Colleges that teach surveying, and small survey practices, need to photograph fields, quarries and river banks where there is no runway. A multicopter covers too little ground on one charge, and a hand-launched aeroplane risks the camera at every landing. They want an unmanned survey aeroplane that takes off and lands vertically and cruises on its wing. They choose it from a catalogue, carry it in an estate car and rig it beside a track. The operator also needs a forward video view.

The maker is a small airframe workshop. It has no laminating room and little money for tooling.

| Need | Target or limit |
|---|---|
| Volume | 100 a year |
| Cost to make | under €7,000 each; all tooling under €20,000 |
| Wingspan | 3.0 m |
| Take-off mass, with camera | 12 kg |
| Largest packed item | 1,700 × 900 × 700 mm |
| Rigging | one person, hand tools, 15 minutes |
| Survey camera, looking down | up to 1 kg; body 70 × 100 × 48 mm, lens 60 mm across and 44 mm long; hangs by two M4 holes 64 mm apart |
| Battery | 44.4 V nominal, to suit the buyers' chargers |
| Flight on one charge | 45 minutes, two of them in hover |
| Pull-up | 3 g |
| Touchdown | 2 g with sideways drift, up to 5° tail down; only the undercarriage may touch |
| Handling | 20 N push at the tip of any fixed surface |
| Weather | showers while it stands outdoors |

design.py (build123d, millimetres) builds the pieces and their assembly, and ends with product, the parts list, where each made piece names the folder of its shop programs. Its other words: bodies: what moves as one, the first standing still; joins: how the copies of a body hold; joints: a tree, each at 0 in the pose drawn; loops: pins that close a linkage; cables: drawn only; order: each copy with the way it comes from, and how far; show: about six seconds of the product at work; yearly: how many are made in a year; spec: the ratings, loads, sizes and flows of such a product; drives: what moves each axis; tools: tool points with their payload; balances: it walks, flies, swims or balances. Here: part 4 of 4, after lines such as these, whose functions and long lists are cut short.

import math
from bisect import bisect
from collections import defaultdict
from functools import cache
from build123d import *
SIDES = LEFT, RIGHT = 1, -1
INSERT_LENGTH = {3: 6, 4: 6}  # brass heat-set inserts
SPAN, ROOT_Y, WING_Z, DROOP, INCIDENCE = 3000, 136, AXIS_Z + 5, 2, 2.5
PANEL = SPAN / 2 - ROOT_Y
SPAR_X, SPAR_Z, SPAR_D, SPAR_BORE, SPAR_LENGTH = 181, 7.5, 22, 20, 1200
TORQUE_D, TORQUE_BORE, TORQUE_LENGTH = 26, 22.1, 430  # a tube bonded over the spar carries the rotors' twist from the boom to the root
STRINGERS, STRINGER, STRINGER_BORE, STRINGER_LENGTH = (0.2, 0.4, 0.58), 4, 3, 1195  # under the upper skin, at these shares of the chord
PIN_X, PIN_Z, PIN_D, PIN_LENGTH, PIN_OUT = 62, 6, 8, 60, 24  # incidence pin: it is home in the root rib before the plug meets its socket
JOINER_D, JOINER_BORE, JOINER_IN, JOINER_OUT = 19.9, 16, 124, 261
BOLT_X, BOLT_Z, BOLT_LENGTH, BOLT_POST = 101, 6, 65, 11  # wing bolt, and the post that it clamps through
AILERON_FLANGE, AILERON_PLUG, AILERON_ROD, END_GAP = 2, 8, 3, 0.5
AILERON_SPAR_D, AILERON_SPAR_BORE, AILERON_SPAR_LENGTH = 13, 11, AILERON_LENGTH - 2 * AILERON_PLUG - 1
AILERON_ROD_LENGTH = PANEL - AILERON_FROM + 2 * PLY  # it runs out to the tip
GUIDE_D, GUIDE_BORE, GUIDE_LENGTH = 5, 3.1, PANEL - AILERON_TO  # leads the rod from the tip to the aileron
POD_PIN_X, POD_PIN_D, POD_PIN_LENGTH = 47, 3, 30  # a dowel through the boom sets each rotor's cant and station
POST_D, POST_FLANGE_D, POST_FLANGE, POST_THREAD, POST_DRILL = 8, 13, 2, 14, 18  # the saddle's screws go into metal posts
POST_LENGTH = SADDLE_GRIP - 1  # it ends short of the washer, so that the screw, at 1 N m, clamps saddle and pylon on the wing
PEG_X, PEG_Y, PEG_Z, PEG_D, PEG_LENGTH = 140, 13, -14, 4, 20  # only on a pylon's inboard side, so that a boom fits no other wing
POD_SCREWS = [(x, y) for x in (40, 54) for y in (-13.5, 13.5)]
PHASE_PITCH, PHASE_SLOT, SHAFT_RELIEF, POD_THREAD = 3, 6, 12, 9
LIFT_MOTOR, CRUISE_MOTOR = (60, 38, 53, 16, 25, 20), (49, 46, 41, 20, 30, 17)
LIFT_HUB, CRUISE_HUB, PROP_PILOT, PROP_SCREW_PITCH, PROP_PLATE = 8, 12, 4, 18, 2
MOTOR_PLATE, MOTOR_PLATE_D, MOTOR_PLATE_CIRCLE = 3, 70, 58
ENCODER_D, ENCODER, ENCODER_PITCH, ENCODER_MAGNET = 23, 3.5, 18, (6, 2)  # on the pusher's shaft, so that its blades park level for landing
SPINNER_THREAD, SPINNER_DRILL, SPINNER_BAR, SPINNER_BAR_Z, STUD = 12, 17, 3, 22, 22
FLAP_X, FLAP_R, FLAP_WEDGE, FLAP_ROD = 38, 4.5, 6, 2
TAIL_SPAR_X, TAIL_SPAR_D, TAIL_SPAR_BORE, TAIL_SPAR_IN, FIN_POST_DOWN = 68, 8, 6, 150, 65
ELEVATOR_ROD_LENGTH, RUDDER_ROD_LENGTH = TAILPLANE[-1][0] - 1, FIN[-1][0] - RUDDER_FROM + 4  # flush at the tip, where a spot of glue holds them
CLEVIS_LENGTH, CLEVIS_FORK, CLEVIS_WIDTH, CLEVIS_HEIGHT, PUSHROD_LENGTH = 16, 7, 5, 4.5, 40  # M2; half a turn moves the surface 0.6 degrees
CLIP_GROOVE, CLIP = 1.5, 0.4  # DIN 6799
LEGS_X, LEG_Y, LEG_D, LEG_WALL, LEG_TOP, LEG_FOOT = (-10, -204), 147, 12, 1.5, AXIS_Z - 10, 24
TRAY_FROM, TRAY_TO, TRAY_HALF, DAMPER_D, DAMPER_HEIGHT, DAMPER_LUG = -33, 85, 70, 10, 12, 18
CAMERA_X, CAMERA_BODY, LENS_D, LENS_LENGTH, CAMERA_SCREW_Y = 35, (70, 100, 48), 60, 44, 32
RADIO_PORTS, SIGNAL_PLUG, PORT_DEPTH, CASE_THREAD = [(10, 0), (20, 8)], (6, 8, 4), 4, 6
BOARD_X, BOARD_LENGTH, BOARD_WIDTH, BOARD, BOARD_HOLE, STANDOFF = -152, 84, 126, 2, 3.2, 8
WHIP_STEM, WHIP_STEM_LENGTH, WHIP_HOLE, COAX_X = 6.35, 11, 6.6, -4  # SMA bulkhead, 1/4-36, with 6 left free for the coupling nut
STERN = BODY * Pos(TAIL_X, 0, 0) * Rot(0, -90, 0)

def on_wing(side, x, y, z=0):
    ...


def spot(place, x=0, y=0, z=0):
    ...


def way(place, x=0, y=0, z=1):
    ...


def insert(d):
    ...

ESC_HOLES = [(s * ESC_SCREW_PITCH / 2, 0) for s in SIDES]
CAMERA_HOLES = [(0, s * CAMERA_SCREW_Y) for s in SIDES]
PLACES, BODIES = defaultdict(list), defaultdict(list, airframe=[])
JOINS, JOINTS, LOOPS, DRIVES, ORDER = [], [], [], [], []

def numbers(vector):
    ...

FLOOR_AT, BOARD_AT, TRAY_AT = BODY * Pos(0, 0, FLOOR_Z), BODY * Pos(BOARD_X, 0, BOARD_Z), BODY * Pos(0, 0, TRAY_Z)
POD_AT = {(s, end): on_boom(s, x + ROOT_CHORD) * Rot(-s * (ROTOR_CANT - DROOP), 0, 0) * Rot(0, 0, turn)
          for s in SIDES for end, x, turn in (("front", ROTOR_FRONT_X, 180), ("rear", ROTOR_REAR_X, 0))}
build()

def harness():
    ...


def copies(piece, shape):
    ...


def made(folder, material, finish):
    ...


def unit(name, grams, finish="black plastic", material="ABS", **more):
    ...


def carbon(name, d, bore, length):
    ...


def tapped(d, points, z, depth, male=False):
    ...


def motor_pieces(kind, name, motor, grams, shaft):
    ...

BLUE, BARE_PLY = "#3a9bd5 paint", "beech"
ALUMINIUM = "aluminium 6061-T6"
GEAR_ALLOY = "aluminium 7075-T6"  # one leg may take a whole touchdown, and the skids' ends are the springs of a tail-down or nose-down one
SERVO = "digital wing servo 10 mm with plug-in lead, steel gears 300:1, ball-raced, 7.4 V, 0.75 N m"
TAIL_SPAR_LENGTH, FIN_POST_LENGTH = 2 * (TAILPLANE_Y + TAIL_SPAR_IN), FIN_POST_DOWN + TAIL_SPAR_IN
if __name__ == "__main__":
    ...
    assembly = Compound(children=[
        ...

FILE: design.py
        *copies("Insert M4", insert(4)),  # Insert M4
    ])

product = {
    "name": "Quadplane survey drone",
    "yearly": 100,
    "pieces": {
        "Upper shell": made("upper_shell", "ABS", BLUE),
        "Lower shell": made("lower_shell", "ABS", BLUE),
        "Hatch": made("hatch", "ABS", BLUE),
        "Left upper skin": made("left_upper_skin", "ABS", BLUE),
        "Left lower skin": made("left_lower_skin", "ABS", BLUE),
        "Right upper skin": made("right_upper_skin", "ABS", BLUE),
        "Right lower skin": made("right_lower_skin", "ABS", BLUE),
        "Left nose strip": made("left_nose_strip", "ABS", "white plastic"),
        "Right nose strip": made("right_nose_strip", "ABS", "white plastic"),
        "Aileron": made("aileron", "ABS", BLUE),
        "Crutch": made("crutch", "plywood", BARE_PLY),
        "Floor": made("floor", "plywood", BARE_PLY),
        "Pack stop": made("pack_stop", "plywood", BARE_PLY),
        "Tray": made("tray", "plywood", BARE_PLY),
        "Doubler": made("doubler", "plywood", BARE_PLY),
        "Nose frame": made("nose_frame", "plywood", BARE_PLY),
        "Pack frame": made("pack_frame", "plywood", BARE_PLY),
        "Front wing frame": made("front_wing_frame", "plywood", BARE_PLY),
        "Rear wing frame": made("rear_wing_frame", "plywood", BARE_PLY),
        "Lower cone frame": made("lower_cone_frame", "plywood", BARE_PLY),
        "Upper cone frame": made("upper_cone_frame", "plywood", BARE_PLY),
        "Lower tail frame": made("lower_tail_frame", "plywood", BARE_PLY),
        "Upper tail frame": made("upper_tail_frame", "plywood", BARE_PLY),
        "Rib A": made("rib_a", "plywood", BARE_PLY),
        "Rib B": made("rib_b", "plywood", BARE_PLY),
        "Rib C": made("rib_c", "plywood", BARE_PLY),
        "Rib D": made("rib_d", "plywood", BARE_PLY),
        "Rib E": made("rib_e", "plywood", BARE_PLY),
        "Rib F": made("rib_f", "plywood", BARE_PLY),
        "Rib G": made("rib_g", "plywood", BARE_PLY),
        "Rib H": made("rib_h", "plywood", BARE_PLY),
        "Rib I": made("rib_i", "plywood", BARE_PLY),
        "Rib J": made("rib_j", "plywood", BARE_PLY),
        "Rib K": made("rib_k", "plywood", BARE_PLY),
        "Rear spar": made("rear_spar", "plywood", BARE_PLY),
        "Left wing fairing": made("left_wing_fairing", "PA12", BLUE),
        "Right wing fairing": made("right_wing_fairing", "PA12", BLUE),
        "Left tail fairing": made("left_tail_fairing", "PA12", BLUE),
        "Right tail fairing": made("right_tail_fairing", "PA12", BLUE),
        "Left tailplane": made("left_tailplane", "PA12", BLUE),
        "Right tailplane": made("right_tailplane", "PA12", BLUE),
        "Fin": made("fin", "PA12", BLUE),
        "Elevator": made("elevator", "PA12", BLUE),
        "Rudder": made("rudder", "PA12", BLUE),
        "Aileron end": made("aileron_end", "PA12", BLUE),
        "Root cover": made("root_cover", "PA12", BLUE),
        "Nose dome": made("nose_dome", "PA12", "black plastic"),
        "Left gear plate": made("left_gear_plate", "PA12", "black plastic"),
        "Right gear plate": made("right_gear_plate", "PA12", "black plastic"),
        "Saddle": made("saddle", "PA12", "black plastic"),
        "Pylon": made("pylon", "PA12", "black plastic"),
        "Boom cap": made("boom_cap", "PA12", "black plastic"),
        "Aileron horn": made("aileron_horn", "PA12", "black plastic"),
        "Tail horn": made("tail_horn", "PA12", "black plastic"),
        "Servo frame": made("servo_frame", "PA12", "black plastic"),
        "Front hatch seat": made("front_hatch_seat", "PA12", "white plastic"),
        "Rear hatch seat": made("rear_hatch_seat", "PA12", "white plastic"),
        "Hatch bridge": made("hatch_bridge", "PA12", "white plastic"),
        "Arming seat": made("arming_seat", "PA12", "white plastic"),
        "Nose ring": made("nose_ring", "PA12", "white plastic"),
        "Tail block": made("tail_block", "PA12", "white plastic"),
        "Left root rib": made("left_root_rib", "PA12", "white plastic"),
        "Right root rib": made("right_root_rib", "PA12", "white plastic"),
        "Hard point": made("hard_point", "PA12", "white plastic"),
        "Boom": made("boom", ALUMINIUM, "black anodised"),
        "Boom sleeve": made("boom_sleeve", ALUMINIUM, "black anodised"),
        "Pylon post": {**made("pylon_post", ALUMINIUM, "aluminium"), "threads": tapped(5, [(0, 0)], POST_LENGTH, -POST_THREAD)},
        "Motor mount": {**made("motor_mount", ALUMINIUM, "black anodised"), "threads": tapped(3, POD_SCREWS, 0, POD_THREAD)},
        "Motor pod": made("motor_pod", ALUMINIUM, "black anodised"),
        "Motor plate": {**made("motor_plate", ALUMINIUM, "black anodised"), "threads": tapped(2, [(0, s * ENCODER_PITCH / 2) for s in SIDES], 0, MOTOR_PLATE)},
        "Propeller plate": made("propeller_plate", ALUMINIUM, "black anodised"),
        "Spinner": {**made("spinner", ALUMINIUM, "black anodised"), "threads": tapped(8, [(0, 0)], 0, SPINNER_THREAD)},
        "Skid": made("skid", GEAR_ALLOY, "black anodised"),
        "Skid heel": made("skid_heel", "PA12", "black plastic"),
        "Tip rib": made("tip_rib", "ABS", "black plastic"),
        "Carry-through": made("carry_through", ALUMINIUM, "aluminium"),
        "Front leg": made("leg", GEAR_ALLOY, "aluminium"),
        "Rear leg": made("leg", GEAR_ALLOY, "black anodised"),
        "Front foot": made("foot", "PA12", "black plastic"),
        "Rear foot": made("foot", "PA12", "#62a52a plastic"),
        "Power board": made("power_board", "FR4", "green plastic"),
        "Spar": carbon("tube", SPAR_D, SPAR_BORE, SPAR_LENGTH),
        "Torque tube": carbon("tube, roll-wrapped at 45 degrees,", TORQUE_D, TORQUE_BORE, TORQUE_LENGTH),
        "Stringer": unit(f"carbon fibre square tube {STRINGER} x {STRINGER}, bore {STRINGER_BORE}, cut to {STRINGER_LENGTH}", 16.5, material="carbon fibre"),
        "Joiner": carbon("tube", JOINER_D, JOINER_BORE, JOINER_IN + JOINER_OUT),
        "Tail spar": carbon("tube", TAIL_SPAR_D, TAIL_SPAR_BORE, TAIL_SPAR_LENGTH),
        "Fin post": carbon("tube", TAIL_SPAR_D, TAIL_SPAR_BORE, FIN_POST_LENGTH),
        "Aileron rod": carbon("rod", AILERON_ROD, 0, AILERON_ROD_LENGTH),
        "Rod guide": carbon("tube", GUIDE_D, GUIDE_BORE, GUIDE_LENGTH),
        "Aileron spar": carbon("tube", AILERON_SPAR_D, AILERON_SPAR_BORE, AILERON_SPAR_LENGTH),
        "Elevator rod": carbon("rod", FLAP_ROD, 0, ELEVATOR_ROD_LENGTH),
        "Rudder rod": carbon("rod", FLAP_ROD, 0, RUDDER_ROD_LENGTH),
        **motor_pieces("Lift", "brushless outrunner motor 5316, 170 KV, 50 V, 30 A", LIFT_MOTOR, (35, 135, 92),
                       tapped(3, [(0, s * PROP_SCREW_PITCH / 2) for s in SIDES], LIFT_MOTOR[1], -7)),
        **motor_pieces("Cruise", "brushless outrunner motor 4120, 200 KV, 50 V, 30 A", CRUISE_MOTOR, (30, 130, 95), tapped(8, [(0, 0)], CRUISE_MOTOR[1] + STUD, -STUD + 4, male=True)),
        "Lift propeller CCW": unit("carbon propeller 22 x 7 inch, CCW", 55, "dark grey plastic", "carbon fibre"),
        "Lift propeller CW": unit("carbon propeller 22 x 7 inch, CW", 55, "dark grey plastic", "carbon fibre"),
        "Cruise propeller": unit("carbon pusher propeller 15 x 10 inch", 45, material="carbon fibre"),
        "Lift controller": unit("brushless speed controller 12S 52 V 40 A", 26, "black anodised", "aluminium", threads=tapped(3, ESC_HOLES, 0, CASE_THREAD)),
        "Cruise controller": unit("brushless speed controller 12S 52 V 60 A, with heat sink, encoder input and propeller parking", 65, "red anodised", "aluminium"),
        "Pusher encoder": unit("on-axis magnetic angle sensor 23 mm, potted, 5 V 0.1 W", 3),
        "Encoder magnet": {"bought": "MAGNET 6x2"},  # magnetised across
        "Servo": unit(SERVO, 22, "dark grey plastic", "aluminium"),
        "Servo arm": unit(SERVO, 2, material="steel"),
        "Pushrod": {"bought": f"ROD M2x{PUSHROD_LENGTH}", "finish": "stainless steel"},
        "Clevis": unit("steel clevis M2 for a 2 mm pin", 1.2, "zinc steel", "steel", threads=tapped(2, [(0, 0)], CLEVIS_LENGTH, CLEVIS_FORK - CLEVIS_LENGTH)),
        "Clevis pin": unit("headed and grooved pin 2 x 5, for an E-clip", 0.2, "stainless steel", "stainless steel 304"),
        "Clevis clip": {"bought": f"DIN6799 {CLIP_GROOVE}"},
        "Battery pack": unit("lithium-polymer battery pack 12S 44.4 V 6.6 Ah 15C, with 100 A fuse, protection board and thermistor", 1550, "#2c4f9e plastic", "lithium-polymer cells in PVC sleeve"),
        "Strap": unit("hook-and-loop battery strap 20 x 500", 8, material="fabric"),
        "Autopilot": unit("autopilot with gyroscopes, accelerometers, barometer and 14 outputs on two servo rails, 5 V 2.5 W", 60, "#e2701c plastic"),
        "Telemetry radio": unit("telemetry radio modem 868 MHz, 5 V 2 W", 22, "aluminium", "aluminium"),
        "Video transmitter": unit("video transmitter 1.3 GHz, 5 V 3 W", 25, "black anodised", "aluminium"),
        "Survey camera": unit("survey camera 24 megapixel with 35 mm lens, 5 V 4 W", 650, "black anodised", "aluminium", threads=tapped(4, CAMERA_HOLES, 0, CASE_THREAD)),
        "Nose camera": unit("board camera 26 x 26 with M12 lens, 5 V 0.6 W", 10),
        "Pitot": unit("pitot-static tube 4 x 130 with differential airspeed sensor, 5 V 0.1 W", 12, "aluminium", "aluminium"),
        "Satellite puck": unit("satellite receiver with compass, puck 44 mm, 5 V 0.5 W", 30),
        "Whip aerial": unit("whip aerial 135 mm with SMA bulkhead socket", 14, threads=tapped(WHIP_STEM, [(0, 0)], -WHIP_STEM_LENGTH, WHIP_STEM_LENGTH, male=True)),
        "Pack socket": unit("XT90 board connector, male, shrouded, 90 A", 8, "yellow plastic", "PA6"),
        "Pack plug": unit("XT90-S cable plug, female, anti-spark, 90 A", 8, "yellow plastic", "PA6"),
        "Loop socket": unit("QS8 board connector, female, 180 A", 16, material="PA6"),
        "Loop plug": unit("QS8 cable plug, male, 180 A", 16, material="PA6"),
        "Power socket": unit("XT60 board connector, female, 60 A", 4, "yellow plastic", "PA6"),
        "Power plug": unit("XT60 cable plug, male, 60 A", 4, "yellow plastic", "PA6"),
        "Signal socket": unit("JST PH connector, 6 pins, 2 A a contact, with its plug", 1, "white plastic", "PA6"),
        "Feed socket": unit("Micro-Fit connector, 4 pins, 7 A a contact, with its plug", 2, material="PA6"),
        "Signal plug": unit("JST GH cable plug, 1 A a contact, keyed and latched", 0.3, "white plastic", "PA6"),
        "Servo plug": unit("JST PA cable plug, 3 A a contact, keyed and latched", 0.5, "white plastic", "PA6"),
        "Feed plug": unit("Micro-Fit cable plug, 4 pins, 7 A a contact, keyed and latched", 1, material="PA6"),
        "Wing socket": unit("keyed blind-mate panel connector 2 x 60 A + 5 signal pins, female, floating", 9, material="PA6"),
        "Wing plug": unit("keyed blind-mate panel connector 2 x 60 A + 5 signal pins, male", 11, material="PA6"),
        "Boom socket": unit("keyed blind-mate panel connector 2 x 60 A + 5 signal pins, female, floating, side entry", 10, material="PA6"),
        "Boom plug": unit("keyed blind-mate panel connector 2 x 60 A + 5 signal pins, male, short, with hood", 10, material="PA6"),
        "Arming socket": unit("flanged panel socket, two 8 mm contacts, anti-spark, 180 A", 22, material="PA6"),
        "Arming key": unit("loop plug, two 8 mm contacts, arming switch, 180 A", 18, material="PA6"),
        "Damper": unit("rubber buffer mount 10 x 12 M3, two tapped holes", 3, "black rubber", "rubber NR",
                       threads=tapped(3, [(0, 0)], 0, 5.5) + tapped(3, [(0, 0)], DAMPER_HEIGHT, -5.5)),
        "Lead bush": unit("oval open grommet 12 x 6 for a 3 mm panel", 0.2, "black rubber", "silicone"),
        "Hatch seal": unit("self-adhesive EPDM foam sealing tape 4 x 2, cut to 1350", 2, "black rubber", "foam"),
        "Standoff": unit("brass spacer M3 x 8, tapped through", 1.4, "brass", "brass", threads=tapped(3, [(0, 0)], 0, STANDOFF)),
        "Wing bolt": unit("knurled thumb screw M5 x 65, stainless, with locking patch", 21, "stainless steel", "stainless steel 304", threads=tapped(5, [(0, 0)], -BOLT_LENGTH, 30, male=True)),
        "Incidence pin": {"bought": f"ISO2338 {PIN_D}x{PIN_LENGTH}", "finish": "stainless steel"},
        "Pylon peg": {"bought": f"ISO2338 {PEG_D}x{PEG_LENGTH}", "finish": "stainless steel"},
        "Pod pin": {"bought": f"ISO2338 {POD_PIN_D}x{POD_PIN_LENGTH}", "finish": "stainless steel"},
        "Saddle washer": unit("heavy washer DIN7349 M5, 15 x 2", 2.4, "stainless steel", "stainless steel 304"),
        "Tapping screw": {"bought": "TAPPING 2.2x6.5", "finish": "stainless steel"},
        **{f"Button screw M{size}": {"bought": f"ISO7380 M{size}", "finish": "stainless steel"} for size in ("3x6", "3x8", "4x8", "5x12")},
        **{f"Cap screw M{size}": {"bought": f"ISO4762 M{size}", "finish": "stainless steel"} for size in ("2x6", "3x16", "4x16")},
        "Nut M5": {"bought": "ISO4032 M5", "finish": "stainless steel"},
        "Nut M2": {"bought": "ISO4032 M2", "finish": "stainless steel"},
        "Aerial nut": unit("SMA bulkhead nut 1/4-36", 0.5, "brass", "brass", threads=tapped(WHIP_STEM, [(0, 0)], 0, 2)),
        **{f"Insert M{d}": {"bought": f"INSERT M{d}x{length}"} for d, length in INSERT_LENGTH.items()},
    },
    "bodies": dict(BODIES),
    "joins": JOINS,
    "joints": JOINTS,
    "loops": LOOPS,
    "drives": DRIVES,
    "tools": [{"on": "Tray-1", "at": numbers(spot(TRAY_AT, CAMERA_X, 0, -CAMERA_BODY[2])), "payload_kg": 1}],
    "balances": True,
    "cables": harness(),
    "order": ORDER,
    "show": [
        {"move": {"left aileron": 20, "right aileron": -20, "left elevator": 20, "right elevator": 20, "rudder": 25}, "seconds": 0.7},
        {"move": {"left aileron": -20, "right aileron": 20, "left elevator": -20, "right elevator": -20, "rudder": -25}, "seconds": 0.9},
        {"move": {"left aileron": 0, "right aileron": 0, "left elevator": 0, "right elevator": 0, "rudder": 0,
                  "left front rotor": -1080, "left rear rotor": 1080, "right front rotor": 1080, "right rear rotor": -1080}, "seconds": 1.8, "steady": True},
        {"move": {"left front rotor": -2160, "left rear rotor": 2160, "right front rotor": 2160, "right rear rotor": -2160, "pusher": 1080}, "seconds": 1.6, "steady": True},
        {"move": {"pusher": 2520, "left aileron": 12, "right aileron": -12, "left elevator": -8, "right elevator": -8, "rudder": 10}, "seconds": 1.5, "steady": True}],
    "spec": {"grams": 12000,
             "size": [None, SPAN, None], "volts": 44.4,
             "loads": [*({"on": f"Motor mount-{k + 1}", "newtons": 66, "way": numbers(way(POD_AT[LEFT, end])), "at": numbers(POD_AT[LEFT, end].position)}
                         for k, end in enumerate(("front", "rear"))),  # full thrust; the right side mirrors the left
                       {"on": "Spar-1", "newtons": 180, "way": [0, 0, 1], "at": numbers(spot(on_wing(LEFT, SPAR_X, 0.45 * PANEL, SPAR_Z)))},
                       {"on": "Front foot-1", "newtons": 140, "way": [0, -0.45, 0.89], "at": [LEGS_X[0], LEG_Y, 0]},  # a touchdown on one side at 2 g, with drift
                       {"on": "Motor plate-1", "newtons": 40, "way": [1, 0, 0], "at": numbers(STERN.position)}]},
}
